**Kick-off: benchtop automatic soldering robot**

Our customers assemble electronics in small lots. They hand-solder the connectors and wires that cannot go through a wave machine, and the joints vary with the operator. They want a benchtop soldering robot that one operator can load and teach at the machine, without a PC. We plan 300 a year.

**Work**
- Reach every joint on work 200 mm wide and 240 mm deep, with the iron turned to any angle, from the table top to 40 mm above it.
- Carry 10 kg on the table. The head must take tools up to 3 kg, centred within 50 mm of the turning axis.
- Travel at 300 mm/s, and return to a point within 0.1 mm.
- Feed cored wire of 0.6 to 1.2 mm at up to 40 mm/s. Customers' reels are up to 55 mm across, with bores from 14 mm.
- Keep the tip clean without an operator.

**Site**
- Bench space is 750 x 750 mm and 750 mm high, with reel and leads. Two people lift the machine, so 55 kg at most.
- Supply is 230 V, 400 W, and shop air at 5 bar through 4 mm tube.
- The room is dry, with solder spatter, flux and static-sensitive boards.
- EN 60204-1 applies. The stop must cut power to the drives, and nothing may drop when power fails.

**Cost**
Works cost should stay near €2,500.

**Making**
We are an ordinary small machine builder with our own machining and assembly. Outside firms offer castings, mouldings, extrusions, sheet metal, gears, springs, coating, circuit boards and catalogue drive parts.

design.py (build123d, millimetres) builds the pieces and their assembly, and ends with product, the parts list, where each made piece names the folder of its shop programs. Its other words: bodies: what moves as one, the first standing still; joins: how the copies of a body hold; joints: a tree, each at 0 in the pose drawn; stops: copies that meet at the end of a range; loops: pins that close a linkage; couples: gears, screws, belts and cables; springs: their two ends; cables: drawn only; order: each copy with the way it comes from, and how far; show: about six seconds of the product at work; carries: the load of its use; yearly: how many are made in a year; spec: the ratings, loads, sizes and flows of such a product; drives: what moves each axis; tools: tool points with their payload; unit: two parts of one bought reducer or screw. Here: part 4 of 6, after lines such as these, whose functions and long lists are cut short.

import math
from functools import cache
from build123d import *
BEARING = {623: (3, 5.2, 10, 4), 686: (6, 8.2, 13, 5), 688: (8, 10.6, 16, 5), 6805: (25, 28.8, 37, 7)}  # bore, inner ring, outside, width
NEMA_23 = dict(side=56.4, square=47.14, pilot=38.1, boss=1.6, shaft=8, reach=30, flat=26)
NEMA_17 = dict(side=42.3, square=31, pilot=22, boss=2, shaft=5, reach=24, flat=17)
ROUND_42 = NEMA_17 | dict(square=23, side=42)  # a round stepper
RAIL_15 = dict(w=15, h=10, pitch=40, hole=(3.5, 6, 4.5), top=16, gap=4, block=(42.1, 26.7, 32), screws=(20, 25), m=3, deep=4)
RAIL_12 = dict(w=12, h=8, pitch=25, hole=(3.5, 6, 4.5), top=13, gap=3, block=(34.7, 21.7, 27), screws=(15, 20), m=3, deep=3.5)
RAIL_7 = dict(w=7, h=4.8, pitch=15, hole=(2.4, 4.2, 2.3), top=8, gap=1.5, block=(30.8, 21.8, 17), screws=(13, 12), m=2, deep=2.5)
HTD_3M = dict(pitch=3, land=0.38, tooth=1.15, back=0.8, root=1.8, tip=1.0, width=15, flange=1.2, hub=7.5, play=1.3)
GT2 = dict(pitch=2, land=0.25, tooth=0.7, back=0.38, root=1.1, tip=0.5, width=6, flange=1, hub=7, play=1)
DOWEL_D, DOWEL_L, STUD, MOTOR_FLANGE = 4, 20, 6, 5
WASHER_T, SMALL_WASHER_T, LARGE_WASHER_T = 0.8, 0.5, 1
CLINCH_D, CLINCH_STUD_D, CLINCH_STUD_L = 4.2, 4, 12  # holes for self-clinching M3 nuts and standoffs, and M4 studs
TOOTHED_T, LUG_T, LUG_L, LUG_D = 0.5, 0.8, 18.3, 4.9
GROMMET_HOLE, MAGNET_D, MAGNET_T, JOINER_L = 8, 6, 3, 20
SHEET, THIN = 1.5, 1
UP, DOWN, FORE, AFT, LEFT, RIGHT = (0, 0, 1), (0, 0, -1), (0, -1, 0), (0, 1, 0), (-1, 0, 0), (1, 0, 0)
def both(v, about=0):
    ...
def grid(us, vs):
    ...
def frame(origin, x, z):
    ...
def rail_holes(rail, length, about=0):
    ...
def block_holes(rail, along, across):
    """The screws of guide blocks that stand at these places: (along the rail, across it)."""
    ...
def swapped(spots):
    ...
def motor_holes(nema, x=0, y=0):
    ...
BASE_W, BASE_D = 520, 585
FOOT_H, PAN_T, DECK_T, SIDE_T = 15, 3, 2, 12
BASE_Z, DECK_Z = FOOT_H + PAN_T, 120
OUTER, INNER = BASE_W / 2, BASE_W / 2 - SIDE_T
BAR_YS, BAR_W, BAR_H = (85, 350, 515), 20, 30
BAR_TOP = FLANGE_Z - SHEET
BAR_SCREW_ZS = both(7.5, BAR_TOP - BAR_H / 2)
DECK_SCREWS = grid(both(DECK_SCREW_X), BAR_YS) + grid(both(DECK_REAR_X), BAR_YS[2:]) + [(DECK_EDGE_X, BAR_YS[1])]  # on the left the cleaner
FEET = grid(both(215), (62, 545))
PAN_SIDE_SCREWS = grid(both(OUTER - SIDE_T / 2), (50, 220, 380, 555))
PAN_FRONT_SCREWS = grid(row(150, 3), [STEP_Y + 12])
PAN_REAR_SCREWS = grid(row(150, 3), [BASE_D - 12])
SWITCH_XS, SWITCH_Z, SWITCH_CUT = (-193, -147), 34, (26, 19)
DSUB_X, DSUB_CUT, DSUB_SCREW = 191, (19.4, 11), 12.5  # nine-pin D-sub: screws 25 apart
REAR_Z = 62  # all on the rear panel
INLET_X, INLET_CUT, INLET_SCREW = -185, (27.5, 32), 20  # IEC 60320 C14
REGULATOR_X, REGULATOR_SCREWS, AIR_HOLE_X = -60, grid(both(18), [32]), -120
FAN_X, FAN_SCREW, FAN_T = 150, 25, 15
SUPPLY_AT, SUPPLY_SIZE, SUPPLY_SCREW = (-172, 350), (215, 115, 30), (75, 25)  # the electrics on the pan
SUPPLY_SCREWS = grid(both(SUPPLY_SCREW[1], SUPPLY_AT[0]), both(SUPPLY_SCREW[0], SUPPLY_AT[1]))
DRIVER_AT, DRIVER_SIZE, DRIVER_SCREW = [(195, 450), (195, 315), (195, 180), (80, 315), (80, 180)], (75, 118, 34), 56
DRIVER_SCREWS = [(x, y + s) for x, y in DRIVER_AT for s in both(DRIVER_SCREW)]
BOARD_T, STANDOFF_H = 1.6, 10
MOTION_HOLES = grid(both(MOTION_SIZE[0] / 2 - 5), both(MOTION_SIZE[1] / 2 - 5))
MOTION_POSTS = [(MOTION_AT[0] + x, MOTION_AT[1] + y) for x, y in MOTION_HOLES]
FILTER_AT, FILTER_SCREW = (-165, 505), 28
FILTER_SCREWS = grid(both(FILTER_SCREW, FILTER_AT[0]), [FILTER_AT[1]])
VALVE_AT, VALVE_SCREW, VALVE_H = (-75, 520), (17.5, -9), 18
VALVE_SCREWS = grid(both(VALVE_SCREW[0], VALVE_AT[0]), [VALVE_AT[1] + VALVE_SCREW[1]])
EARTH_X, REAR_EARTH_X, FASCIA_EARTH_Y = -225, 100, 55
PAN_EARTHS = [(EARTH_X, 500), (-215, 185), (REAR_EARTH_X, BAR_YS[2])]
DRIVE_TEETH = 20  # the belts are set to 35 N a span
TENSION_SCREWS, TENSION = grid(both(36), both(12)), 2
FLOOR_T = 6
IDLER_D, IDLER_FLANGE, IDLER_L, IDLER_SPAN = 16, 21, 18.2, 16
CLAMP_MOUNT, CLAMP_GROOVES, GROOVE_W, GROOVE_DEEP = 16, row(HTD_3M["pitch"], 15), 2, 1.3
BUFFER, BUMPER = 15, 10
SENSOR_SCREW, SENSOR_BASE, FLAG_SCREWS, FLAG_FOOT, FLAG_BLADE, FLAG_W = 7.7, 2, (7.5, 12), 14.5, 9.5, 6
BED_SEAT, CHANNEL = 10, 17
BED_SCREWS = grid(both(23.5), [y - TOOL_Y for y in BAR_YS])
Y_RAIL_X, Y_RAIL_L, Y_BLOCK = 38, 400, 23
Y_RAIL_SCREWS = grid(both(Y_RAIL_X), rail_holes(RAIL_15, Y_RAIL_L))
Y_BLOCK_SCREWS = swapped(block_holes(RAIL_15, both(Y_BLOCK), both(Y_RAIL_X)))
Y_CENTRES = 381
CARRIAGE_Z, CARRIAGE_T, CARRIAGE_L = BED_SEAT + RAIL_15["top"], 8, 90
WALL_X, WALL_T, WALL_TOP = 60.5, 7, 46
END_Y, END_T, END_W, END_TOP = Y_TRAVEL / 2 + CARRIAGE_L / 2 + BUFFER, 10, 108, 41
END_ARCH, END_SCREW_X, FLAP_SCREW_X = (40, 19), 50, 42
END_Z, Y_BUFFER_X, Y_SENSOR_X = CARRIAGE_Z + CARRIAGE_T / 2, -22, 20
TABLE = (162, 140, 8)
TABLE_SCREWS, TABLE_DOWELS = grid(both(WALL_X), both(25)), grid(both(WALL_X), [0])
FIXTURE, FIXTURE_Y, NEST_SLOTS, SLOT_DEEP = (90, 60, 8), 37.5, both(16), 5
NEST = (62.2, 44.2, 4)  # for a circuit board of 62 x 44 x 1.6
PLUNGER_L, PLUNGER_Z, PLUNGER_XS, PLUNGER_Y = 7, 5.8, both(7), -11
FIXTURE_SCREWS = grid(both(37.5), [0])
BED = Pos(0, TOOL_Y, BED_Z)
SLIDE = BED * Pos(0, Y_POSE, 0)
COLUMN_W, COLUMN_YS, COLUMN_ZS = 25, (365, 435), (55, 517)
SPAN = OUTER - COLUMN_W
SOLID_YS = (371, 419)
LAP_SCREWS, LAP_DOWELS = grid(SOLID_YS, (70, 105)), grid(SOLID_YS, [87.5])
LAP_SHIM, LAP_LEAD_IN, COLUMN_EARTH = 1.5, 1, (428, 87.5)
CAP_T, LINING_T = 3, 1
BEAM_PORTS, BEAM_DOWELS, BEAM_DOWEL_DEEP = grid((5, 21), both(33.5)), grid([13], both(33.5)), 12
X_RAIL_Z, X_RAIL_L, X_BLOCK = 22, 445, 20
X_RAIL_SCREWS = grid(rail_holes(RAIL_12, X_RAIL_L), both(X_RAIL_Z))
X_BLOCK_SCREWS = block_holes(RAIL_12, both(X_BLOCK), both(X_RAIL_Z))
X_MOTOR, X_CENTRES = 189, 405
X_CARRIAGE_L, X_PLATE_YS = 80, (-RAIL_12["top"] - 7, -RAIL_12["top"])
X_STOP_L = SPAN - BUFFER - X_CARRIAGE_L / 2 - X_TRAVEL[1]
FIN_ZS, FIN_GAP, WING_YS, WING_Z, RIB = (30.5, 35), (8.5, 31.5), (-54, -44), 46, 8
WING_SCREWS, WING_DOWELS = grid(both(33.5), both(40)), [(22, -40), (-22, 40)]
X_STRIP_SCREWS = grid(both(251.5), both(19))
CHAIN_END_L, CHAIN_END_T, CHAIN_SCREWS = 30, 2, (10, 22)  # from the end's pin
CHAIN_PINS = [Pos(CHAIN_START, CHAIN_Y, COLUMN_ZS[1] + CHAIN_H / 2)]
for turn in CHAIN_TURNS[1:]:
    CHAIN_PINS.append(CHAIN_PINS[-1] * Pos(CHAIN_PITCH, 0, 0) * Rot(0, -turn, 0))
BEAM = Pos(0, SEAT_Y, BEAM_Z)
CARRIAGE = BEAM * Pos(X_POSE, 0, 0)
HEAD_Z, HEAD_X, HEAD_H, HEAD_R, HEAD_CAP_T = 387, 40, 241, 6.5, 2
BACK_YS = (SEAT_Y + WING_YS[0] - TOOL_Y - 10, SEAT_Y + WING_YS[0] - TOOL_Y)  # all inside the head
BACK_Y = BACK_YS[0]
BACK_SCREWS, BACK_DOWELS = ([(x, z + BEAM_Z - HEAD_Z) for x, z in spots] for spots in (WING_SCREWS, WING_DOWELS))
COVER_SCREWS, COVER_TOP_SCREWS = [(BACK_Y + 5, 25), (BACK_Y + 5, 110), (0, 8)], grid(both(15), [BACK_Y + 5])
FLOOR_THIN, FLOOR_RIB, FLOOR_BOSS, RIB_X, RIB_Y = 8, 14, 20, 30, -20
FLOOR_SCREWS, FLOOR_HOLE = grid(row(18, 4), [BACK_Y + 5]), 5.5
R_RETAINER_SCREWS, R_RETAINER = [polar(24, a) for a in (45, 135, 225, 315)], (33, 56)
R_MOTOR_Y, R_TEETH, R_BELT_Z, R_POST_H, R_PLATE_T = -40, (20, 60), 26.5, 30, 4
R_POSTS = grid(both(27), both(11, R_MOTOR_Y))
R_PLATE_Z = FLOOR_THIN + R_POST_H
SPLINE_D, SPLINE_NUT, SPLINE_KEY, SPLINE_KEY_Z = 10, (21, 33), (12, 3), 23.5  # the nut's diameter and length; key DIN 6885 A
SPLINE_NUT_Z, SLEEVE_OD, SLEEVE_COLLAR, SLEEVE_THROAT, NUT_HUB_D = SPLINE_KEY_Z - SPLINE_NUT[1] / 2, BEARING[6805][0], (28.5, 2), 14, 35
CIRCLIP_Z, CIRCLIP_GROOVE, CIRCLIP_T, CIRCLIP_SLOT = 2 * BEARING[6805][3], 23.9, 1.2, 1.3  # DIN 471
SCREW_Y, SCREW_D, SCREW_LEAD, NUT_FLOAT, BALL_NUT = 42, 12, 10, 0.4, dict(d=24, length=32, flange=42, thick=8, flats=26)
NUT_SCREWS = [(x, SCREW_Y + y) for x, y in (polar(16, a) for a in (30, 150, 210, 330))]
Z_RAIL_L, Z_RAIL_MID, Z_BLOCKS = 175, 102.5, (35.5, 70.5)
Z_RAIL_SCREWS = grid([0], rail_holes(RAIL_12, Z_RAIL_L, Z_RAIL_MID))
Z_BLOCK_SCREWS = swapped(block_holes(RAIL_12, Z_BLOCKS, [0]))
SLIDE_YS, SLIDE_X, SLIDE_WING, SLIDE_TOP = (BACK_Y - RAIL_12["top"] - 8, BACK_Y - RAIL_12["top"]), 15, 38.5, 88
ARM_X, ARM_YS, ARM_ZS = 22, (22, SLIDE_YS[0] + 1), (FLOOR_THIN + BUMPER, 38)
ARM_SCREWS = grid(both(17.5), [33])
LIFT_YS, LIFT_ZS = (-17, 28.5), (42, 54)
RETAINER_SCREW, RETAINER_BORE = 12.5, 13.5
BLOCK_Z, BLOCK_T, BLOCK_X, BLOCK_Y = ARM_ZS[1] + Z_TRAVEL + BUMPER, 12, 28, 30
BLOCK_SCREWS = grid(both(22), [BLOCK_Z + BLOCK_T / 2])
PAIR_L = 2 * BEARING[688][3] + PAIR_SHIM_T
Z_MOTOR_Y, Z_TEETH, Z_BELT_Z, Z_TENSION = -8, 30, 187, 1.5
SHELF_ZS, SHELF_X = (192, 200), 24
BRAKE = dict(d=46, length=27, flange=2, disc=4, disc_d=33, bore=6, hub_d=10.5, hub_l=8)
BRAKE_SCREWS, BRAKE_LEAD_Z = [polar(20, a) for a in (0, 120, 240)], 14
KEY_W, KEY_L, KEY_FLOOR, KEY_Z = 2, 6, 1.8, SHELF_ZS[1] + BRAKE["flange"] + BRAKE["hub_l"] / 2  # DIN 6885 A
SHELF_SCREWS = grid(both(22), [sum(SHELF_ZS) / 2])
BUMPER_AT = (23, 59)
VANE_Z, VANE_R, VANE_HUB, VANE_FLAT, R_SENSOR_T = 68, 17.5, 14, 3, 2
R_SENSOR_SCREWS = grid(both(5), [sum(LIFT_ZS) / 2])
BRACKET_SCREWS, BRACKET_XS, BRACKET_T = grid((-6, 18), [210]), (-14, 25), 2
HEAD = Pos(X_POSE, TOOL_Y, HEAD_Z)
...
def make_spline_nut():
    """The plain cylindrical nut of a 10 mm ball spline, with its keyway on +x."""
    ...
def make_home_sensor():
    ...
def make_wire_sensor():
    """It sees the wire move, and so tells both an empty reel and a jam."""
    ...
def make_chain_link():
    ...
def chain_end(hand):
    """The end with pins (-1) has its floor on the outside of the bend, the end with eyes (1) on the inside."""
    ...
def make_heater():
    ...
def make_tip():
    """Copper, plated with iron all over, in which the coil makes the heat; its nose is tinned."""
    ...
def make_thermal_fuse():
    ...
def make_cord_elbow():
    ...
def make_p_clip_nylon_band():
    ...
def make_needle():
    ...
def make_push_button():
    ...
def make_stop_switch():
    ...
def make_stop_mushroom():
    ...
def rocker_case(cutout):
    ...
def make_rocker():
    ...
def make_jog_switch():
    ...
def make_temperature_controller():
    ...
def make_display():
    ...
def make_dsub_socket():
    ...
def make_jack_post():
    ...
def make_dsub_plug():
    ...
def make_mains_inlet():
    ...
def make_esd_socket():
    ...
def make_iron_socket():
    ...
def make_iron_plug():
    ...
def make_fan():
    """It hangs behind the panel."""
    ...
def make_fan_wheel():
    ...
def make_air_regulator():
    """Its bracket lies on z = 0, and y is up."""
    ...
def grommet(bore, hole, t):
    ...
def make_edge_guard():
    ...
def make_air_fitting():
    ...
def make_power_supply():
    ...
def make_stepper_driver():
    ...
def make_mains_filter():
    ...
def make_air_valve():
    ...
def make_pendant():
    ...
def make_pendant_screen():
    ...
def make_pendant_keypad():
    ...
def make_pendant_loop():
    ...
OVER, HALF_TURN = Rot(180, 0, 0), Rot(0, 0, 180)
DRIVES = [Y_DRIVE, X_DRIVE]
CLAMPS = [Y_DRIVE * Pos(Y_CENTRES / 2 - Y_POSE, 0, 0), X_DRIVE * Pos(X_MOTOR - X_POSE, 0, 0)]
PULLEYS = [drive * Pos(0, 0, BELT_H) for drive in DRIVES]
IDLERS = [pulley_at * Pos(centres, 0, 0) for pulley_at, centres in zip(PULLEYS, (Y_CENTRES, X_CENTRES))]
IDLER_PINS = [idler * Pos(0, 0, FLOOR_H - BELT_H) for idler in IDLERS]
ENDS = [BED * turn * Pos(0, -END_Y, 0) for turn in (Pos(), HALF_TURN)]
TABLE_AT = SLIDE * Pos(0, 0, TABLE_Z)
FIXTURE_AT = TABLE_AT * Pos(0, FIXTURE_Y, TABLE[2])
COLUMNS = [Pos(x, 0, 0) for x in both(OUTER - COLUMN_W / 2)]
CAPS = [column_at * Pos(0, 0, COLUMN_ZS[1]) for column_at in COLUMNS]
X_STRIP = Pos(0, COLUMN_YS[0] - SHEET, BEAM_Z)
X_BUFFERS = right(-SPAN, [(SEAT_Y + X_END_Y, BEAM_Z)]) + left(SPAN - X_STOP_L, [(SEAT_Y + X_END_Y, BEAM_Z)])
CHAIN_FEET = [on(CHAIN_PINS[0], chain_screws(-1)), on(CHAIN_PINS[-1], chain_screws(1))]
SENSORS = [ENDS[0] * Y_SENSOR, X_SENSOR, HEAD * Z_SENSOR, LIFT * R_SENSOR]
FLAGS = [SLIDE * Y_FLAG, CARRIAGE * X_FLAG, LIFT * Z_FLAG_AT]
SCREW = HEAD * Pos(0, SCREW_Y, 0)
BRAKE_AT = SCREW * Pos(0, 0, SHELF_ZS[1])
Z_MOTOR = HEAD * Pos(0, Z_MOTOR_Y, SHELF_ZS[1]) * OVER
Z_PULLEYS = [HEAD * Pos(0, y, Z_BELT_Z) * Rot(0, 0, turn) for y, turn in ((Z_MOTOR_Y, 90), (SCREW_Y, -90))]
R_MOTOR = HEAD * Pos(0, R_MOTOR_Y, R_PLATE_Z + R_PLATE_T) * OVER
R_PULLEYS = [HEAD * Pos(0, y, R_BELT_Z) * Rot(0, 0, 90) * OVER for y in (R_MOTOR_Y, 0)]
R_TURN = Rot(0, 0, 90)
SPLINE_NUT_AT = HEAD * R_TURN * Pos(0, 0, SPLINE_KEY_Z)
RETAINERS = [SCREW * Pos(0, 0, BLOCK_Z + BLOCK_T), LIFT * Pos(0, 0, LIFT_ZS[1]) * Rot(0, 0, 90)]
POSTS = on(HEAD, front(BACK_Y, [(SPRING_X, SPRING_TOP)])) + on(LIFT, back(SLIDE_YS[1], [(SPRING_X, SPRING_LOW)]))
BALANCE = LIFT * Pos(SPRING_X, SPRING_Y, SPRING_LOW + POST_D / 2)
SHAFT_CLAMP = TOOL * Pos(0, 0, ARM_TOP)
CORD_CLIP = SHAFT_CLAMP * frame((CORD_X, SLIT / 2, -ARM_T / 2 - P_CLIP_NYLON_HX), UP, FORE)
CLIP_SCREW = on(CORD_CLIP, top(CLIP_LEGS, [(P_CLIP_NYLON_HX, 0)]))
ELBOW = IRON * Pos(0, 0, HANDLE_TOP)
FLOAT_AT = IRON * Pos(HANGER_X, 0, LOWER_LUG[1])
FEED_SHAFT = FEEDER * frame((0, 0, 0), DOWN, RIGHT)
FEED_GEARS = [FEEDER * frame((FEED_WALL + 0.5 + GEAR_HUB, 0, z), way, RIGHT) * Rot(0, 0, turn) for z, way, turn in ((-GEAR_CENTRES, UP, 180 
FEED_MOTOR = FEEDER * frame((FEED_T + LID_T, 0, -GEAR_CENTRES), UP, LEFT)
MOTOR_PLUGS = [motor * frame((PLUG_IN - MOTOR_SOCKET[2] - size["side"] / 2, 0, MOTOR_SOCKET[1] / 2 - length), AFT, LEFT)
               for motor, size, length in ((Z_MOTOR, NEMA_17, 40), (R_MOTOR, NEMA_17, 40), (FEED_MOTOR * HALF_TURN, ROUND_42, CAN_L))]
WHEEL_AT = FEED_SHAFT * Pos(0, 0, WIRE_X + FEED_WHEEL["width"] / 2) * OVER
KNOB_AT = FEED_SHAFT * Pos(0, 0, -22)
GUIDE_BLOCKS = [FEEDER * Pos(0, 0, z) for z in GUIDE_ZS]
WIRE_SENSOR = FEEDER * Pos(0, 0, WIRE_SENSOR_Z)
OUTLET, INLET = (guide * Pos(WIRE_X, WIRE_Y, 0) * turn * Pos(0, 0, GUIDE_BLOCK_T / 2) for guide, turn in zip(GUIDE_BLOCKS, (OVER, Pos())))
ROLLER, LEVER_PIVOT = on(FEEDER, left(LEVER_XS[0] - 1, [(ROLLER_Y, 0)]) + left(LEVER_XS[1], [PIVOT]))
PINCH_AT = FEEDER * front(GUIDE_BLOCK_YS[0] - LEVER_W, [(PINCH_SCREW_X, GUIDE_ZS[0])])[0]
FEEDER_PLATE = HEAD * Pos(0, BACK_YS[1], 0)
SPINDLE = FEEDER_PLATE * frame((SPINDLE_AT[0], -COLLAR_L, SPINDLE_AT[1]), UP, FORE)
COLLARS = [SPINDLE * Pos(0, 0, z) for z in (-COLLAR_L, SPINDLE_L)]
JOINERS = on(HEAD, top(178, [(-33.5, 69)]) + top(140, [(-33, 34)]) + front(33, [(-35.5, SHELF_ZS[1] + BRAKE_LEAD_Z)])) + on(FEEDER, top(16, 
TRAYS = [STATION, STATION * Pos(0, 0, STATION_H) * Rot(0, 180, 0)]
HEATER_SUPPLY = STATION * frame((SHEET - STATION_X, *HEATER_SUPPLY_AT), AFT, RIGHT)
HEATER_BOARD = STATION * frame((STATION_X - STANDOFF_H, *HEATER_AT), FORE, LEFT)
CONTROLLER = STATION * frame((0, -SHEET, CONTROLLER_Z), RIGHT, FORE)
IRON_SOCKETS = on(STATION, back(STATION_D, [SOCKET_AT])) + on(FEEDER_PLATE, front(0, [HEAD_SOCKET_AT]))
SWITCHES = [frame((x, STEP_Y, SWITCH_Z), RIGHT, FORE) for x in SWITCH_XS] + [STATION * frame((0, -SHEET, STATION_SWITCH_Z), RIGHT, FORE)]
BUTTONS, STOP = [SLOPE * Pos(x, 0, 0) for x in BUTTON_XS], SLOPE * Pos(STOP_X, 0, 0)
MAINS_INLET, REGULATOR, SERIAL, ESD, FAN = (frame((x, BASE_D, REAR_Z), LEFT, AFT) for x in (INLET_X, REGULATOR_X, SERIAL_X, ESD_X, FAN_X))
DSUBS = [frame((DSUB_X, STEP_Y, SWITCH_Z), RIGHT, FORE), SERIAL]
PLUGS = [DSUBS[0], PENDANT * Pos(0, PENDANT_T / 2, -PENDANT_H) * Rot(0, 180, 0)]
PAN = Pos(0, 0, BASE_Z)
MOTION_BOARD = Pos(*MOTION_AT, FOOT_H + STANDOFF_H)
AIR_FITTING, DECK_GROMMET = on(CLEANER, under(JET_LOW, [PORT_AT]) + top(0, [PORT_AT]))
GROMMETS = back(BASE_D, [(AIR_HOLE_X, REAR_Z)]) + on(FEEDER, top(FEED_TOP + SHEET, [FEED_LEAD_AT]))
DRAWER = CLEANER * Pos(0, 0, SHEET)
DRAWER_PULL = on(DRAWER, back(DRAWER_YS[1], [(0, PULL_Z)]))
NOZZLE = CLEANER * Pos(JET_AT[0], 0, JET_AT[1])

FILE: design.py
EARTHS = {  # each stud or screw: the piece, the bare spot on it, and the angles at which its ring terminals fan out
    "inlet earth": ("Floor pan", frame((*PAN_EARTHS[0], BASE_Z), AFT, UP), [0]),
    "front earth": ("Floor pan", frame((*PAN_EARTHS[1], BASE_Z), AFT, UP), [0, 45, 90, 180]),
    "rear earth": ("Floor pan", frame((*PAN_EARTHS[2], BASE_Z), AFT, UP), [0, 45, -90]),
    "panel earth": ("Rear panel", frame((REAR_EARTH_X, BASE_D - SHEET, REAR_Z), DOWN, FORE), [0]),
    "fascia earth": ("Fascia", frame((EARTH_X, FASCIA_EARTH_Y, BAR_TOP), RIGHT, DOWN), [0]),
    "bar earth": ("Cross bar-3", frame((REAR_EARTH_X, BAR_YS[2], BAR_TOP - BAR_H), RIGHT, DOWN), [0]),
    "column earth": ("Left column", frame((-SPAN, *COLUMN_EARTH), DOWN, RIGHT), [0]),
    "low earth": ("Station case", STATION * frame((STATION_X - SHEET, EARTH_Y, EARTH_ZS[0]), FORE, LEFT), [0, -45, -90, 180]),
    "high earth": ("Station case", STATION * frame((STATION_X - SHEET, EARTH_Y, EARTH_ZS[1]), FORE, LEFT), [90, 45, 180]),
    "lid earth": ("Station lid", STATION * frame((SHEET - STATION_X, EARTH_Y, EARTH_ZS[1]), FORE, RIGHT), [-45]),
    "plate earth": ("Station front", STATION * frame((FRONT_EARTH[0], 0, FRONT_EARTH[1]), RIGHT, AFT), [0]),
    "tray 1 earth": ("Station tray-1", STATION * frame((0, EARTH_Y, SHEET), RIGHT, UP), [0]),
    "tray 2 earth": ("Station tray-2", STATION * frame((0, EARTH_Y, STATION_H - SHEET), RIGHT, DOWN), [0]),
}
EARTH_SCREWS = ("bar earth", "column earth")


def raised(places, height):
    return [place * Pos(0, 0, height) for place in places]


def behind(places, grip):
    """The nuts of these screws."""
    return [place * Pos(0, 0, -grip) * OVER for place in places]


def sides(x, spots):
    return side(-1, x, spots) + side(1, x, spots)


def sunk(m):
    """How deep a cap screw's head lies in its counterbore."""
    return m + 0.2


def hub(at, flat, length, z):
    """A set screw whose tip bears on a shaft's flat."""
    return on(at, right(flat + length, [(0, z)]))


def pulley_screws(at, belt, bore, length):
    """One on the flat, one beside it."""
    return hub(at, bore / 2 - 0.5, length, hub_screw(belt)) + hub(at * Rot(0, 0, 90), bore / 2, length, hub_screw(belt))


FAN_SCREWS = on(FAN, top(0, grid(both(FAN_SCREW), both(FAN_SCREW))))
LID_SUPPLY_SCREWS = on(STATION, left(-STATION_X, HEATER_SUPPLY_SCREWS))
TENSIONERS = [on(drive, under(0, TENSION_SCREWS)) for drive in DRIVES]
R_TENSIONERS = on(HEAD, top(R_PLATE_Z + R_PLATE_T, R_POSTS))
Z_TENSIONERS = on(HEAD, under(SHELF_ZS[0], motor_holes(NEMA_17, 0, Z_MOTOR_Y)))
FLOOR_LOCKS = on(HEAD, under(0, FLOOR_SCREWS))
TILT_LOCKS = on(IRON, right(ARC_X + ARC_T, ARC_SCREWS))
SENSOR_SCREWS = [on(sensor, top(SENSOR_BASE, grid(both(SENSOR_SCREW), [0]))) for sensor in SENSORS]
FLAG_FEET = [on(flag, top(THIN, grid(FLAG_SCREWS, [0]))) for flag in FLAGS]
RETAINER_SCREWS = [on(plate, top(SHEET, grid(both(RETAINER_SCREW), [0]))) for plate in RETAINERS]

# Set screws, shoulder screws, the pinch and roller screws, the wire guides, the idlers' nuts and the ball screw's lock nut go in with thread locker, which is not drawn
FASTENERS = {  # what it holds: the piece, its body, and its places
    "cross bars": ("Screw M5x16", "frame", sides(OUTER - sunk(5), grid(BAR_YS, BAR_SCREW_ZS))),
    "columns": ("Screw M6x16", "frame", sides(OUTER - sunk(6), LAP_SCREWS)),
    "column dowels": ("Dowel", "frame", sides(OUTER - DOWEL_L, LAP_DOWELS)),
    "pan sides": ("Button screw M4x10", "frame", under(FOOT_H, PAN_SIDE_SCREWS)),
    "pan ends": ("Button screw M3x6", "frame", under(FOOT_H, PAN_FRONT_SCREWS + PAN_REAR_SCREWS)),
    "fascia nuts": ("Clinch nut", "frame", top(BASE_Z + SHEET, PAN_FRONT_SCREWS)),
    "rear nuts": ("Clinch nut", "frame", top(BASE_Z + SHEET, PAN_REAR_SCREWS) + on(MAINS_INLET, under(-SHEET, grid(both(INLET_SCREW), [0]))) + on(REGULATOR, under(-SHEET, REGULATOR_SCREWS))),
    "feet": ("Nut M8", "frame", top(BASE_Z, FEET)),
    "deck": ("Button screw M4x12", "frame", top(DECK_Z, DECK_SCREWS)),
    "supply": ("Button screw M4x6", "frame", under(FOOT_H, SUPPLY_SCREWS)),  # no screw may enter a supply deeper than 4
    "drivers": ("Button screw M3x6", "frame", top(BASE_Z + 3, DRIVER_SCREWS)),
    "filter": ("Button screw M3x4", "frame", top(BASE_Z + 1, FILTER_SCREWS)),
    "valve": ("Button screw M3x22", "frame", top(BASE_Z + VALVE_H, VALVE_SCREWS)),
    "motion standoffs": ("Standoff", "frame", top(FOOT_H, MOTION_POSTS)),
    "motion board": ("Button screw M3x6", "frame", on(MOTION_BOARD, top(BOARD_T, MOTION_HOLES))),
    "inlet": ("Button screw M3x6", "frame", on(MAINS_INLET, top(3, grid(both(INLET_SCREW), [0])))),
    "regulator": ("Button screw M3x6", "frame", on(REGULATOR, top(2, REGULATOR_SCREWS))),
    "fan": ("Button screw M3x22", "frame", FAN_SCREWS),
    "fan nuts": ("Nyloc nut", "frame", behind(FAN_SCREWS, SHEET + FAN_T)),
    "pendant socket": ("Jack post", "frame", on(DSUBS[0], top(0, grid(both(DSUB_SCREW), [0])))),
    "serial socket": ("Jack post", "frame", on(DSUBS[1], top(0, grid(both(DSUB_SCREW), [0])))),
    "bed": ("Screw M5x16", "frame", on(BED, top(BED_SEAT - sunk(5), BED_SCREWS))),
    "y rails": ("Screw M3x12", "frame", on(BED, top(BED_SEAT + RAIL_15["h"] - RAIL_15["hole"][2], Y_RAIL_SCREWS))),
    "end blocks": ("Screw M4x20", "frame", on(BED, under(0, grid(both(END_SCREW_X), both(END_Y + END_T / 2))))),
    "y strip": ("Button screw M3x8", "frame", [place for end in ENDS for place in on(end, front(-END_T - SHEET, grid(both(FLAP_SCREW_X), [END_Z])))]),
    "y carriage": ("Screw M3x8", "table", on(SLIDE, top(CARRIAGE_Z + CARRIAGE_T - 3.5, Y_BLOCK_SCREWS))),
    "y clamp": ("Screw M4x12", "table", on(SLIDE, top(CARRIAGE_Z + CARRIAGE_T - sunk(4), grid([0], both(CLAMP_MOUNT))))),
    "table dowels": ("Dowel", "table", on(SLIDE, top(WALL_TOP - 6, TABLE_DOWELS))),
    "table": ("Screw M4x25", "table", on(TABLE_AT, top(TABLE[2] - sunk(4), TABLE_SCREWS))),
    "fixture": ("Screw M4x10", "table", on(FIXTURE_AT, top(FIXTURE[2] - sunk(4), FIXTURE_SCREWS))),
    "plungers": ("Ball plunger", "table", on(FIXTURE_AT, back(NEST[1] / 2 + PLUNGER_L, grid(PLUNGER_XS, [PLUNGER_Z])) + right(NEST[0] / 2 + PLUNGER_L, [(PLUNGER_Y, PLUNGER_Z)]))),
    "beam dowels": ("Dowel", "frame", on(BEAM, sides(SPAN - BEAM_DOWEL_DEEP, BEAM_DOWELS))),
    "beam": ("Screw M6x30", "frame", on(BEAM, sides(OUTER - sunk(6), BEAM_PORTS))),
    "caps": ("Button screw M3x8", "frame", [place for at in CAPS for place in on(at, top(CAP_T, grid([0], SOLID_YS)))]),
    "x rails": ("Screw M3x10", "frame", on(BEAM, front(RAIL_12["hole"][2] - RAIL_12["h"], X_RAIL_SCREWS))),
    "x strip": ("Button screw M3x8", "frame", on(X_STRIP, front(0, X_STRIP_SCREWS))),
    "x carriage": ("Screw M3x10", "head", on(CARRIAGE, front(X_PLATE_YS[0], X_BLOCK_SCREWS))),
    "x clamp": ("Screw M4x25", "head", on(CARRIAGE, front(X_PLATE_YS[0] + 7, grid(both(CLAMP_MOUNT), [0])))),
    "chain on beam": ("Button screw M3x6", "frame", CHAIN_FEET[0]),
    "chain on head": ("Button screw M3x6", "head", CHAIN_FEET[1]),
    "bracket nuts": ("Clinch nut", "head", behind(CHAIN_FEET[1], CHAIN_END_T + BRACKET_T)),
    "hook": ("Button screw M4x8", "frame", front(COLUMN_YS[0] - HOOK_T, HOOK_SCREWS)),
    "head dowels": ("Dowel", "head", on(CARRIAGE, front(WING_YS[1], WING_DOWELS))),
    "back plate": ("Screw M5x12", "head", on(HEAD, front(BACK_Y + sunk(5), BACK_SCREWS))),
    "z rail": ("Screw M3x10", "head", on(HEAD, front(BACK_Y + RAIL_12["hole"][2] - RAIL_12["h"], Z_RAIL_SCREWS))),
    "z slide": ("Screw M3x6", "lift", on(LIFT, front(SLIDE_YS[0] + 5, Z_BLOCK_SCREWS))),
    "arm": ("Screw M4x35", "lift", on(LIFT, front(ARM_YS[0] + 5.5, ARM_SCREWS))),
    "ball nut": ("Screw M4x10", "lift", on(LIFT, under(ARM_ZS[0] - BALL_NUT["thick"] + sunk(4), NUT_SCREWS))),
    "bearing block": ("Screw M4x20", "head", on(HEAD, back(BACK_YS[1], BLOCK_SCREWS))),
    "shelf": ("Screw M4x20", "head", on(HEAD, back(BACK_YS[1], SHELF_SCREWS))),
    "floor washers": ("Washer", "head", FLOOR_LOCKS),
    "floor": ("Screw M4x25", "head", raised(FLOOR_LOCKS, WASHER_T)),
    "z retainer": ("Button screw M3x8", "head", RETAINER_SCREWS[0]),
    "shaft retainer": ("Button screw M3x8", "lift", RETAINER_SCREWS[1]),
    "z washers": ("Washer M3", "head", Z_TENSIONERS),
    "z motor": ("Screw M3x12", "head", raised(Z_TENSIONERS, SMALL_WASHER_T)),
    "z pulley": ("Set screw M3x5", "z rotor", pulley_screws(Z_PULLEYS[0], GT2, NEMA_17["shaft"], 5)),
    "screw pulley": ("Set screw M3x5", "z screw", pulley_screws(Z_PULLEYS[1], GT2, BEARING[686][0], 5)),
    "brake": ("Screw M3x35", "head", on(BRAKE_AT, top(BRAKE["length"], BRAKE_SCREWS))),
    "r retainer": ("Button screw M3x8", "head", on(HEAD, under(-SHEET, R_RETAINER_SCREWS))),
    "r motor": ("Screw M3x8", "head", on(R_MOTOR, top(R_PLATE_T, motor_holes(NEMA_17)))),
    "r washers": ("Washer", "head", R_TENSIONERS),
    "r plate": ("Screw M4x12", "head", raised(R_TENSIONERS, WASHER_T)),
    "r pulley": ("Set screw M3x5", "r rotor", pulley_screws(R_PULLEYS[0], GT2, NEMA_17["shaft"], 5)),
    "nut pulley": ("Set screw M3x5", "spline nut", pulley_screws(R_PULLEYS[1], GT2, SLEEVE_OD, 5)),
    "vane washer": ("Large washer", "tool", on(LIFT, top(VANE_Z + THIN, [(0, 0)]))),
    "vane": ("Button screw M4x10", "tool", on(LIFT, top(VANE_Z + THIN + LARGE_WASHER_T, [(0, 0)]))),
    "sensor plate": ("Button screw M3x8", "lift", on(LIFT, left(-ARM_X - R_SENSOR_T, R_SENSOR_SCREWS))),
    "chain bracket": ("Screw M4x10", "head", on(HEAD, back(BACK_YS[1] + BRACKET_T, BRACKET_SCREWS))),
    "cover": ("Button screw M3x6", "head", on(HEAD, sides(HEAD_X + SHEET, COVER_SCREWS))),
    "cover top": ("Button screw M3x8", "head", on(HEAD, top(HEAD_H + HEAD_CAP_T, COVER_TOP_SCREWS))),
    "shaft clamp": ("Screw M5x20", "tool", on(SHAFT_CLAMP, front(-ARM_W / 2, [(PINCH_X, -ARM_T / 2)]))),
    "shaft flat": ("Set screw M3x5", "tool", hub(SHAFT_CLAMP * Rot(0, 0, -90), SPLINE_D / 2 - 0.5, 5, -ARM_T / 2)),
    "clip washer": ("Washer", "tool", CLIP_SCREW),
    "cord clip": ("Button screw M4x12", "tool", raised(CLIP_SCREW, WASHER_T)),
    "arc plate": ("Screw M4x12", "tool", on(SHAFT_CLAMP, right(TIP_AT[0] + ARC_X + ARC_T, ARM_END_SCREWS))),
    "tilt washers": ("Washer", "slider", TILT_LOCKS),
    "tilt": ("Screw M4x12", "slider", raised(TILT_LOCKS, WASHER_T)),
    "float block": ("Screw M2x6", "slider", on(IRON, right(ARC_X - 2, swapped(block_holes(RAIL_7, [FLOAT_BLOCK], [0]))))),
    "float rail": ("Screw M2x6", "iron", on(IRON, right(HOLDER_XS[1] + RAIL_7["h"] - RAIL_7["hole"][2], grid([0], rail_holes(RAIL_7, FLOAT_RAIL_L, FLOAT_RAIL_MID))))),
    "handle": ("Screw M3x20", "iron", on(IRON, front(-HOLDER_Y, HOLDER_SCREWS))),
    "rod": ("Thumb screw", "iron", on(IRON, front(ROD_AT[1] - (ROD_D - 0.04) / 2 - 6, [(ROD_AT[0], sum(EAR_ZS) / 2)]))),
    "needle clamp": ("Screw M3x12", "needle", on(NEEDLE, front(2 - NEEDLE_SIDE, [(NEEDLE_DROP, 0)]))),
    "needle holder": ("Set screw M3x5", "needle", on(NEEDLE, left(-2.48 - 5, [(0, 0)]))),
    "feeder plate": ("Screw M4x16", "head", on(FEEDER_PLATE, back(FEEDER_PLATE_T, TONGUE_SCREWS))),
    "feeder": ("Screw M4x16", "head", on(FEEDER, back(FEED_YS[1] + FEEDER_PLATE_T, FEED_MOUNTS))),
    "spindle": ("Button screw M5x25", "head", on(FEEDER_PLATE, back(FEEDER_PLATE_T, [SPINDLE_AT]))),
    "front collar": ("Button screw M5x25", "head", raised(COLLARS[1:], COLLAR_L)),
    "feeder lid": ("Screw M3x12", "head", on(FEEDER, right(FEED_T + LID_T, LID_SCREWS))),
    "feed motor": ("Button screw M3x8", "head", on(FEED_MOTOR, top(LID_T - 2, motor_holes(ROUND_42)))),
    "pinion": ("Set screw M3x4", "feed rotor", hub(FEED_GEARS[0], NEMA_17["shaft"] / 2 - 0.5, 4, -GEAR_HUB / 2)),
    "feed gear": ("Set screw M3x4", "feed shaft", hub(FEED_GEARS[1], 3.5, 4, -GEAR_HUB / 2)),
    "feed wheel": ("Set screw M3x3", "feed shaft", hub(WHEEL_AT, 2.5, 3, -FEED_WHEEL["hub_l"] / 2)),
    "knob": ("Set screw M3x4", "feed shaft", hub(KNOB_AT, 2.5, 4, 4.5)),
    "guide blocks": ("Screw M3x16", "head", on(FEEDER, left(GUIDE_BLOCK_X + 4.5, grid(GUIDE_SCREW_YS, GUIDE_ZS)))),
    "wire sensor": ("Screw M3x20", "head", on(WIRE_SENSOR, left(GUIDE_BLOCK_X, grid(GUIDE_SCREW_YS, [0])))),
    "pivot shim": ("Shim", "head", raised([LEVER_PIVOT], -1)),
    "inner shim": ("Shim", "lever", raised([ROLLER], -1)),
    "outer shim": ("Shim", "lever", raised([ROLLER], BEARING[623][3])),
    "roller": ("Screw M3x12", "lever", raised([ROLLER], BEARING[623][3] + 1)),
    "pinch": ("Screw M3x25", "head", raised([PINCH_AT], PINCH_SPRING_L)),
    "feeder cover": ("Button screw M3x6", "head", on(FEEDER, top(FEED_TOP + SHEET, FEED_COVER_SCREWS) + front(FEED_YS[0] - SHEET, [FEED_FRONT_SCREW]))),
    "station": ("Screw M5x12", "frame", left(-OUTER - SHEET, STATION_MOUNTS)),
    "heater standoffs": ("Standoff", "frame", on(STATION, left(STATION_X, HEATER_POSTS))),
    "heater board": ("Button screw M3x6", "frame", on(HEATER_BOARD, top(BOARD_T, HEATER_HOLES))),
    "supply washers": ("Washer", "frame", LID_SUPPLY_SCREWS),
    "heater supply": ("Button screw M4x6", "frame", raised(LID_SUPPLY_SCREWS, WASHER_T)),
    "case nut": ("Clinch nut", "frame", on(STATION, back(SHEET, STATION_MID_SCREWS[1:]))),
    "lid nut": ("Clinch nut", "frame", on(STATION, back(SHEET, STATION_MID_SCREWS[:1]))),
    "trays": ("Button screw M3x5", "frame", on(STATION, right(STATION_X, STATION_SIDE_SCREWS))),
    "station lid": ("Button screw M3x5", "frame", on(STATION, left(-STATION_X, STATION_SIDE_SCREWS))),
    "station front": ("Button screw M3x5", "frame", on(STATION, front(-SHEET, STATION_END_SCREWS + STATION_MID_SCREWS))),
    "side studs": ("Clinch stud", "frame", on(CLEANER, under(SHEET, CLEANER_STUDS[:1]))),
    "case studs": ("Clinch stud", "frame", on(CLEANER, under(SHEET, CLEANER_STUDS[1:]))),
    "cleaner": ("Nut M4", "frame", on(CLEANER, under(-DECK_T, CLEANER_STUDS))),
    "jet block": ("Button screw M3x6", "frame", on(CLEANER, top(CLEANER_H, JET_SCREWS))),
    "pull": ("Thumb screw", "drawer", DRAWER_PULL),
    "pull nut": ("Nyloc nut", "drawer", behind(DRAWER_PULL, THIN)),
}
for n, tray in enumerate(TRAYS, 1):
    flanges = behind(sides(STATION_X - SHEET, grid(TRAY_SCREW_YS, [TRAY_SCREW_Z])), SHEET)
    FASTENERS[f"tray {n} nuts"] = ("Clinch nut", "frame", on(tray, flanges + back(SHEET, STATION_END_SCREWS[::2])))
for name, (sheet, spot, angles) in EARTHS.items():
    if name not in EARTH_SCREWS:
        FASTENERS[f"{name} stud"] = ("Clinch stud", "frame", raised([spot], -PAN_T if sheet == "Floor pan" else -SHEET))
    FASTENERS |= {
        f"{name} tooth": ("Toothed washer", "frame", [spot]),
        f"{name} lugs": ("Earth lug", "frame", [spot * Pos(0, 0, TOOTHED_T + k * LUG_T) * Rot(0, 0, angle) for k, angle in enumerate(angles)]),
        name: ("Button screw M4x8" if name in EARTH_SCREWS else "Nut M4", "frame", raised([spot], TOOTHED_T + len(angles) * LUG_T)),
    }
for n, axis in enumerate("yx"):
    FASTENERS |= {
        f"{axis} motor washers": ("Washer", "frame", on(DRIVES[n], under(-MOTOR_FLANGE, motor_holes(NEMA_23)))),
        f"{axis} motor": ("Screw M4x10", "frame", on(DRIVES[n], under(-MOTOR_FLANGE - WASHER_T, motor_holes(NEMA_23)))),
        f"{axis} washers": ("Washer", "frame", TENSIONERS[n]),
        f"{axis} motor plate": ("Screw M4x12", "frame", raised(TENSIONERS[n], WASHER_T)),
        f"{axis} pulley": ("Set screw M3x4", f"{axis} rotor", pulley_screws(PULLEYS[n], HTD_3M, NEMA_23["shaft"], 4)),
        f"{axis} idler nut": ("Nut M6", "frame", on(IDLER_PINS[n], under(-FLOOR_T, [(0, 0)]))),
    }
FASTENERS |= {f"{axis} sensor": ("Screw M2x6", body, spots) for axis, body, spots in zip("yxz", ("frame", "frame", "head"), SENSOR_SCREWS)}
FASTENERS["r sensor"] = ("Screw M2x4", "lift", SENSOR_SCREWS[3])
FASTENERS |= {f"{axis} flag": ("Screw M2x5", body, spots) for axis, body, spots in zip("yxz", ("table", "head", "lift"), FLAG_FEET)}

BEARINGS = {  # what it carries: its size, the bodies of the inner and the outer ring, and its places
    "y idler": (686, "frame", "y idler", [IDLERS[0] * turn * Pos(0, 0, -IDLER_SPAN / 2) for turn in (Pos(), OVER)]),
    "x idler": (686, "frame", "x idler", [IDLERS[1] * turn * Pos(0, 0, -IDLER_SPAN / 2) for turn in (Pos(), OVER)]),
    "screw end": (686, "z screw", "head", raised([SCREW], SHELF_ZS[0])),
    "feed shaft": (686, "feed shaft", "head", [FEED_SHAFT * Pos(0, 0, z) for z in (FEED_WALL - BEARING[686][3], FEED_T)]),
    "screw head": (688, "z screw", "head", [RETAINERS[0] * Pos(0, 0, -deep) for deep in (PAIR_L, BEARING[688][3])]),
    "spline shaft": (688, "tool", "lift", [RETAINERS[1] * Pos(0, 0, -k * BEARING[688][3]) for k in (2, 1)]),
    "spline nut": (6805, "spline nut", "head", [HEAD * Pos(0, 0, k * BEARING[6805][3]) for k in (1, 0)]),
    "roller": (623, "lever", "roller", [ROLLER]),
}


def places(piece):
    return [place for name, body, spots in FASTENERS.values() if name == piece for place in spots]


def bearing_places(size):
    return [place for kind, inner, outer, spots in BEARINGS.values() if kind == size for place in spots]


if __name__ == "__main__":
    assembly = Compound(children=[
        Pos(SIDE_T / 2 - OUTER, 0, 0) * make_left_side_plate(),  # Left side plate-1
        Pos(OUTER - SIDE_T / 2, 0, 0) * make_right_side_plate(),  # Right side plate-1
        *[Pos(0, y, BAR_TOP) * make_cross_bar() for y in BAR_YS],  # Cross bar
        *[Pos(0, BAR_YS[1], BAR_TOP) * turn * make_deck_shim() for turn in (Pos(), Pos(0, 0, SHEET) * Rot(0, 180, 0))],  # Deck shim
        Pos(0, 0, FOOT_H) * make_floor_pan(),  # Floor pan-1
        Pos() * make_fascia(),  # Fascia-1
        Pos() * make_rear_panel(),  # Rear panel-1
        Pos(0, 0, DECK_Z) * make_left_deck(),  # Left deck-1
        Pos(0, 0, DECK_Z) * make_right_deck(),  # Right deck-1
        Pos(0, 0, DECK_Z) * make_rear_deck(),  # Rear deck-1
        *[place * make_foot() for place in top(FOOT_H, FEET)],  # Foot
        *[place * make_push_button() for place in BUTTONS],  # Push button
        *[place * Pos(0, 0, -SHEET - 3) * nut(19, 22, 3) for place in BUTTONS],  # Push button nut
        STOP * make_stop_switch(),  # Stop switch-1
        STOP * make_stop_mushroom(),  # Stop mushroom-1
        STOP * Pos(0, 0, -SHEET - 4) * nut(16, 19, 4),  # Stop switch nut-1
        *[place * rocker_case(SWITCH_CUT) for place in SWITCHES[::2]],  # Main switch
        *[place * make_rocker() for place in SWITCHES[::2]],  # Red rocker
        SWITCHES[1] * rocker_case(SWITCH_CUT),  # Heater switch-1
        SWITCHES[1] * make_rocker(),  # Green rocker-1
        *[place * make_dsub_socket() for place in DSUBS],  # D-sub socket
        *[place * make_dsub_plug() for place in PLUGS],  # D-sub plug
        MAINS_INLET * make_mains_inlet(),  # Mains inlet-1
        REGULATOR * make_air_regulator(),  # Air regulator-1
        ESD * make_esd_socket(),  # ESD socket-1
        ESD * Pos(0, 0, -SHEET - 2.5) * nut(8, 10, 2.5),  # ESD socket nut-1
        FAN * Pos(0, 0, -SHEET) * make_fan(),  # Fan-1
        FAN * Pos(0, 0, -SHEET) * make_fan_wheel(),  # Fan wheel-1
        *[place * grommet(5, GROMMET_HOLE, SHEET) for place in GROMMETS],  # Grommet
        DECK_GROMMET * grommet(5, GROMMET_HOLE, DECK_T),  # Deck grommet-1
        PAN * Pos(*SUPPLY_AT) * make_power_supply(),  # Power supply-1

        *[PAN * Pos(*at) * make_stepper_driver() for at in DRIVER_AT],  # Stepper driver
        PAN * Pos(*FILTER_AT) * make_mains_filter(),  # Mains filter-1
        PAN * Pos(*VALVE_AT) * make_air_valve(),  # Air valve-1
        MOTION_BOARD * make_motion_board(),  # Motion board-1
        *[place * make_motor_plate() for place in DRIVES],  # Motor plate
        *[place * stepper(NEMA_23, 56) for place in DRIVES],  # Belt motor
        *[place * rotor(NEMA_23, 56) for place in DRIVES],  # Belt rotor
        *[place * pulley(HTD_3M, DRIVE_TEETH, NEMA_23["shaft"], 14) for place in PULLEYS],  # Drive pulley
        *[place * make_idler() for place in IDLERS],  # Idler
        *[place * Pos(0, 0, -3) * ring(6.1, 8, 6) for place in IDLERS],  # Idler spacer
        *[place * make_idler_pin() for place in IDLER_PINS],  # Idler pin
        *[place * Pos(0, 0, 0.05) * clip(5, 11, 0.7, 4.1) for place in raised(IDLERS, IDLER_SPAN / 2) + raised([ROD], EAR_ZS[1])],  # E-clip
        *[place * make_belt_block() for place in CLAMPS],  # Belt block
        *[place * make_belt_keeper() for place in CLAMPS],  # Belt keeper
        PULLEYS[0] * toothed_belt(HTD_3M, (DRIVE_TEETH, DRIVE_TEETH), Y_CENTRES),  # Y belt-1
        PULLEYS[1] * toothed_belt(HTD_3M, (DRIVE_TEETH, DRIVE_TEETH), X_CENTRES),  # X belt-1
        *[place * make_home_sensor() for place in SENSORS],  # Home sensor
        *[place * make_flag() for place in FLAGS],  # Flag
        *[place * buffer(BUFFER) for place in [end * back(0, [(Y_BUFFER_X, END_Z)])[0] for end in ENDS] + X_BUFFERS],  # Buffer
        X_BUFFERS[1] * Pos(0, 0, -X_STOP_L) * pillar(X_STOP_L),  # Stop pillar-1
        *[place * pillar(R_POST_H) for place in on(HEAD, top(FLOOR_THIN, R_POSTS))],  # Pillar
        BED * make_y_bed(),  # Y bed-1
        *[place * make_end_block() for place in ENDS],  # End block
        *[BED * frame((x, 0, BED_SEAT), AFT, UP) * guide_rail(RAIL_15, Y_RAIL_L) for x in both(Y_RAIL_X)],  # Y rail
        *[SLIDE * frame((x, y, BED_SEAT), AFT, UP) * guide_block(RAIL_15) for x, y in grid(both(Y_RAIL_X), both(Y_BLOCK))],  # Y block
        SLIDE * make_y_carriage(),  # Y carriage-1
        BED * make_y_cover_strip(),  # Y cover strip-1
        SLIDE * make_saddle(),  # Saddle-1
        TABLE_AT * make_table(),  # Table-1
        FIXTURE_AT * make_fixture_plate(),  # Fixture plate-1
        COLUMNS[0] * make_left_column(),  # Left column-1
        COLUMNS[1] * make_right_column(),  # Right column-1
        Pos(INNER, 0, 0) * make_lap_shim(),  # Lap shim-1
        CAPS[0] * make_loom_cap(),  # Loom cap-1
        CAPS[0] * make_edge_guard(),  # Edge guard-1
        CAPS[1] * make_column_cap(),  # Column cap-1
        BEAM * make_beam(),  # Beam-1
        *[BEAM * frame((0, 0, z), RIGHT, FORE) * guide_rail(RAIL_12, X_RAIL_L) for z in both(X_RAIL_Z)],  # X rail
        *[CARRIAGE * frame((x, 0, z), RIGHT, FORE) * guide_block(RAIL_12) for z, x in grid(both(X_RAIL_Z), both(X_BLOCK))],  # X block
        CARRIAGE * make_x_carriage(),  # X carriage-1
        X_STRIP * make_x_cover_strip(),  # X cover strip-1
        CHAIN_PINS[0] * chain_end(-1),  # Chain fixed end-1
        *[place * make_chain_link() for place in CHAIN_PINS[:-1]],  # Chain link
        CHAIN_PINS[-1] * chain_end(1),  # Chain moving end-1
        HEAD * make_chain_bracket(),  # Chain bracket-1
        HEAD * make_back_plate(),  # Back plate-1
        HEAD * make_head_floor(),  # Head floor-1
        HEAD * make_head_cover(),  # Head cover-1
        HEAD * make_head_cover_side(),  # Head cover side-1
        HEAD * Pos(0, 0, HEAD_H) * make_head_cap(),  # Head cap-1
        HEAD * frame((0, BACK_Y, Z_RAIL_MID), UP, FORE) * guide_rail(RAIL_12, Z_RAIL_L),  # Z rail-1
        *[LIFT * frame((0, BACK_Y, z), UP, FORE) * guide_block(RAIL_12) for z in Z_BLOCKS],  # Z block
        LIFT * make_z_slide(),  # Z slide-1
        LIFT * make_z_arm(),  # Z arm-1
        HEAD * Pos(0, 0, BLOCK_Z) * make_z_bearing_block(),  # Z bearing block-1
        HEAD * Pos(0, 0, SHELF_ZS[0]) * make_z_motor_shelf(),  # Z motor shelf-1
        *[place * make_retainer() for place in RETAINERS],  # Retainer
        SCREW * make_ball_screw(),  # Ball screw-1
        LIFT * Pos(0, SCREW_Y, ARM_ZS[0]) * make_ball_nut(),  # Ball nut-1
        RETAINERS[0] * Pos(0, 0, BEARING[688][3] - PAIR_L) * make_bearing_shim(),  # Bearing shim-1
        RETAINERS[0] * make_lock_nut(),  # Lock nut-1
        Z_PULLEYS[0] * pulley(GT2, Z_TEETH, NEMA_17["shaft"], 16),  # Z pulley-1
        Z_PULLEYS[1] * pulley(GT2, Z_TEETH, BEARING[686][0], 16),  # Screw pulley-1
        Z_PULLEYS[0] * toothed_belt(GT2, (Z_TEETH, Z_TEETH), SCREW_Y - Z_MOTOR_Y),  # Z belt-1
        SCREW * Pos(KEY_FLOOR, 0, KEY_Z) * parallel_key(KEY_L, KEY_W),  # Key-1
        BRAKE_AT * make_brake(),  # Brake-1
        BRAKE_AT * make_brake_disc(),  # Brake disc-1
        *[place * stepper(NEMA_17, 40) for place in (Z_MOTOR, R_MOTOR)],  # Head motor
        *[place * Rot(0, 0, -90) * rotor(NEMA_17, 40) for place in (Z_MOTOR, R_MOTOR)],  # Head rotor
        *[place * make_motor_plug() for place in MOTOR_PLUGS],  # Motor plug
        *[place * ring(3, 6, JOINER_L) for place in JOINERS],  # Lead connector
        *[place * buffer(BUMPER) for place in on(HEAD, top(FLOOR_THIN, [BUMPER_AT]) + under(BLOCK_Z, [BUMPER_AT]))],  # Bumper
        *[place * make_spring_post() for place in POSTS],  # Spring post
        BALANCE * make_balance_spring(),  # Balance spring-1
        HEAD * make_r_retainer(),  # R retainer-1
        HEAD * Pos(0, R_MOTOR_Y, R_PLATE_Z) * make_r_motor_plate(),  # R motor plate-1
        R_PULLEYS[0] * pulley(GT2, R_TEETH[0], NEMA_17["shaft"], 16),  # R pulley-1
        R_PULLEYS[1] * pulley(GT2, R_TEETH[1], SLEEVE_OD, NUT_HUB_D),  # Nut pulley-1
        R_PULLEYS[0] * toothed_belt(GT2, R_TEETH, -R_MOTOR_Y),  # R belt-1
        HEAD * R_TURN * make_spline_sleeve(),  # Spline sleeve-1
        SPLINE_NUT_AT * make_spline_nut(),  # Spline nut-1
        SPLINE_NUT_AT * Pos((SPLINE_NUT[0] - SPLINE_KEY[1]) / 2, 0, 0) * parallel_key(*SPLINE_KEY),  # Spline key-1
        HEAD * Pos(0, 0, CIRCLIP_Z) * clip(CIRCLIP_GROOVE, SLEEVE_COLLAR[0], CIRCLIP_T, 3),  # Circlip-1
        LIFT * R_TURN * make_spline_shaft(),  # Spline shaft-1
        LIFT * Pos(0, 0, LIFT_ZS[1]) * make_shaft_cap(),  # Shaft cap-1
        LIFT * Pos(0, 0, VANE_Z) * make_r_vane(),  # R vane-1
        LIFT * Pos(-ARM_X, 0, 0) * make_r_sensor_plate(),  # R sensor plate-1
        SHAFT_CLAMP * make_shaft_clamp(),  # Shaft clamp-1
        CORD_CLIP * make_p_clip_nylon_band(),  # Cord clip-1
        ARC * Pos(ARC_X, 0, 0) * make_arc_plate(),  # Arc plate-1
        IRON * make_iron_slider(),  # Iron slider-1
        IRON * make_iron_holder(),  # Iron holder-1
        IRON * frame((HOLDER_XS[1], 0, FLOAT_RAIL_MID), UP, RIGHT) * guide_rail(RAIL_7, FLOAT_RAIL_L),  # Float rail-1
        IRON * frame((HOLDER_XS[1], 0, FLOAT_BLOCK), UP, RIGHT) * guide_block(RAIL_7),  # Float block-1
        FLOAT_AT * make_float_spring(),  # Float spring-1
        FLOAT_AT * shoulder_screw(UPPER_LUG[1] - LOWER_LUG[1], 5),  # Hanger screw-1
        IRON * make_iron_handle(),  # Iron handle-1
        IRON * make_heater_nipple(),  # Heater nipple-1
        IRON * make_heater(),  # Heater-1
        IRON * Pos(FUSE_X, 0, HEATER_TOP) * make_thermal_fuse(),  # Thermal fuse-1
        IRON * make_tip(),  # Tip-1
        IRON * make_tip_sleeve(),  # Tip sleeve-1
        IRON * make_sleeve_nut(),  # Sleeve nut-1
        ELBOW * make_cord_elbow(),  # Cord elbow-1
        ROD * make_needle_rod(),  # Needle rod-1
        NEEDLE * make_needle_clamp(),  # Needle clamp-1
        NEEDLE * make_needle_holder(),  # Needle holder-1
        NEEDLE * Pos(0, 0, -NEEDLE_REACH) * make_needle(),  # Needle-1
        FEEDER_PLATE * make_feeder_plate(),  # Feeder plate-1
        FEEDER_PLATE * front(0, [FEEDER_HOLE])[0] * grommet(11.5, FEEDER_HOLE_D, FEEDER_PLATE_T),  # Loom grommet-1
        FEEDER * make_feeder_body(),  # Feeder body-1
        FEEDER * Pos(FEED_T, 0, 0) * make_feeder_lid(),  # Feeder lid-1
        FEEDER * make_feeder_cover(),  # Feeder cover-1
        FEEDER * frame((JOG_AT[0], FEED_YS[0] - SHEET, JOG_AT[1]), RIGHT, FORE) * make_jog_switch(),  # Jog switch-1
        FEED_MOTOR * HALF_TURN * stepper(ROUND_42, CAN_L),  # Feed motor-1
        FEED_MOTOR * Rot(0, 0, -180 / GEAR_TEETH[0]) * rotor(ROUND_42, CAN_L),  # Feed rotor-1
        FEED_GEARS[0] * make_feed_pinion(),  # Feed pinion-1
        FEED_GEARS[1] * make_feed_gear(),  # Feed gear-1
        FEED_SHAFT * make_feed_shaft(),  # Feed shaft-1
        WHEEL_AT * make_feed_wheel(),  # Feed wheel-1
        KNOB_AT * make_feed_knob(),  # Feed knob-1
        *[place * make_guide_block() for place in GUIDE_BLOCKS],  # Guide block
        INLET * make_inlet_guide(),  # Inlet guide-1
        OUTLET * make_outlet_guide(),  # Outlet guide-1
        WIRE_SENSOR * make_wire_sensor(),  # Wire sensor-1
        FEEDER * make_pinch_lever(),  # Pinch lever-1
        LEVER_PIVOT * shoulder_screw(LEVER_XS[1] - LEVER_XS[0] + 0.1, 7),  # Pivot screw-1
        PINCH_AT * make_pinch_spring(),  # Pinch spring-1
        SPINDLE * make_spool_spindle(),  # Spool spindle-1
        *[place * make_spool_collar() for place in COLLARS],  # Spool collar
        STATION * make_station_case(),  # Station case-1
        right(-OUTER, [STATION_DUCT])[0] * grommet(12, DUCT_HOLE, SHEET),  # Duct grommet-1
        STATION * make_station_lid(),  # Station lid-1
        *[place * make_station_tray() for place in TRAYS],  # Station tray
        STATION * make_station_front(),  # Station front-1
        CONTROLLER * make_temperature_controller(),  # Temperature controller-1
        CONTROLLER * make_display(),  # Display-1
        HEATER_SUPPLY * make_power_supply(),  # Heater supply-1
        HEATER_BOARD * make_heater_board(),  # Heater board-1
        *[place * make_iron_socket() for place in IRON_SOCKETS],  # Iron socket
        *[place * nut(16, 18, 2) for place in IRON_SOCKETS],  # Iron socket nut
        *[place * make_iron_plug() for place in IRON_SOCKETS],  # Iron plug
        CLEANER * make_cleaner_case(),  # Cleaner case-1
        CLEANER * make_cleaner_side(),  # Cleaner side-1
        DRAWER * make_waste_drawer(),  # Waste drawer-1
        CLEANER * front(DRAWER_YS[0], [MAGNET_AT])[0] * make_magnet(),  # Magnet-1
        CLEANER * make_jet_block(),  # Jet block-1
        NOZZLE * make_air_nozzle(),  # Air nozzle-1
        AIR_FITTING * make_air_fitting(),  # Air fitting-1
        Pos() * make_pendant_hook(),  # Pendant hook-1
        PENDANT * make_pendant(),  # Pendant-1
        PENDANT * make_pendant_screen(),  # Pendant screen-1
        PENDANT * make_pendant_keypad(),  # Pendant keypad-1
        PENDANT * Pos(0, PENDANT_T / 2, 0) * make_pendant_loop(),  # Pendant loop-1
        *[place * inner_ring(623) for place in bearing_places(623)],  # Bearing 623 inner
        *[place * outer_ring(623) for place in bearing_places(623)],  # Bearing 623 outer
        *[place * inner_ring(686) for place in bearing_places(686)],  # Bearing 686 inner
        *[place * outer_ring(686) for place in bearing_places(686)],  # Bearing 686 outer
        *[place * inner_ring(688) for place in bearing_places(688)],  # Bearing 688 inner
        *[place * outer_ring(688) for place in bearing_places(688)],  # Bearing 688 outer
        *[place * inner_ring(6805) for place in bearing_places(6805)],  # Bearing 6805 inner
        *[place * outer_ring(6805) for place in bearing_places(6805)],  # Bearing 6805 outer
        *[place * cap_screw(2, 4) for place in places("Screw M2x4")],  # Screw M2x4
        *[place * cap_screw(2, 5) for place in places("Screw M2x5")],  # Screw M2x5
        *[place * cap_screw(2, 6) for place in places("Screw M2x6")],  # Screw M2x6
        *[place * cap_screw(3, 6) for place in places("Screw M3x6")],  # Screw M3x6
        *[place * cap_screw(3, 8) for place in places("Screw M3x8")],  # Screw M3x8
        *[place * cap_screw(3, 10) for place in places("Screw M3x10")],  # Screw M3x10
        *[place * cap_screw(3, 12) for place in places("Screw M3x12")],  # Screw M3x12
        *[place * cap_screw(3, 16) for place in places("Screw M3x16")],  # Screw M3x16
        *[place * cap_screw(3, 20) for place in places("Screw M3x20")],  # Screw M3x20
        *[place * cap_screw(3, 25) for place in places("Screw M3x25")],  # Screw M3x25
        *[place * cap_screw(3, 35) for place in places("Screw M3x35")],  # Screw M3x35
        *[place * cap_screw(4, 10) for place in places("Screw M4x10")],  # Screw M4x10
        *[place * cap_screw(4, 12) for place in places("Screw M4x12")],  # Screw M4x12
        *[place * cap_screw(4, 16) for place in places("Screw M4x16")],  # Screw M4x16
        *[place * cap_screw(4, 20) for place in places("Screw M4x20")],  # Screw M4x20
        *[place * cap_screw(4, 25) for place in places("Screw M4x25")],  # Screw M4x25
        *[place * cap_screw(4, 35) for place in places("Screw M4x35")],  # Screw M4x35
        *[place * cap_screw(5, 12) for place in places("Screw M5x12")],  # Screw M5x12
        *[place * cap_screw(5, 16) for place in places("Screw M5x16")],  # Screw M5x16
        *[place * cap_screw(5, 20) for place in places("Screw M5x20")],  # Screw M5x20
        *[place * cap_screw(6, 16) for place in places("Screw M6x16")],  # Screw M6x16
        *[place * cap_screw(6, 30) for place in places("Screw M6x30")],  # Screw M6x30
        *[place * button_screw(3, 4) for place in places("Button screw M3x4")],  # Button screw M3x4
        *[place * button_screw(3, 5) for place in places("Button screw M3x5")],  # Button screw M3x5
        *[place * button_screw(3, 6) for place in places("Button screw M3x6")],  # Button screw M3x6
        *[place * button_screw(3, 8) for place in places("Button screw M3x8")],  # Button screw M3x8
        *[place * button_screw(3, 22) for place in places("Button screw M3x22")],  # Button screw M3x22
        *[place * button_screw(4, 6) for place in places("Button screw M4x6")],  # Button screw M4x6
        *[place * button_screw(4, 8) for place in places("Button screw M4x8")],  # Button screw M4x8
        *[place * button_screw(4, 10) for place in places("Button screw M4x10")],  # Button screw M4x10
        *[place * button_screw(4, 12) for place in places("Button screw M4x12")],  # Button screw M4x12
        *[place * button_screw(5, 25) for place in places("Button screw M5x25")],  # Button screw M5x25
        *[place * set_screw(3, 3) for place in places("Set screw M3x3")],  # Set screw M3x3
        *[place * set_screw(3, 4) for place in places("Set screw M3x4")],  # Set screw M3x4
        *[place * set_screw(3, 5) for place in places("Set screw M3x5")],  # Set screw M3x5
        *[place * nut(4) for place in places("Nut M4")],  # Nut M4
        *[place * nut(6) for place in places("Nut M6")],  # Nut M6
        *[place * nut(8) for place in places("Nut M8")],  # Nut M8
        *[place * make_dowel() for place in places("Dowel")],  # Dowel
        *[place * ring(4.3, 9, WASHER_T) for place in places("Washer")],  # Washer
        *[place * ring(3.2, 7, SMALL_WASHER_T) for place in places("Washer M3")],  # Washer M3
        *[place * ring(4.3, 12, LARGE_WASHER_T) for place in places("Large washer")],  # Large washer
        *[place * make_ball_plunger() for place in places("Ball plunger")],  # Ball plunger
        *[place * ring(3, 5, 1) for place in places("Shim")],  # Shim
        *[place * ring(3, CLINCH_D, STANDOFF_H) for place in places("Standoff")],  # Standoff
        *[place * thumb_screw(6) for place in places("Thumb screw")],  # Thumb screw
        *[place * make_jack_post() for place in places("Jack post")],  # Jack post
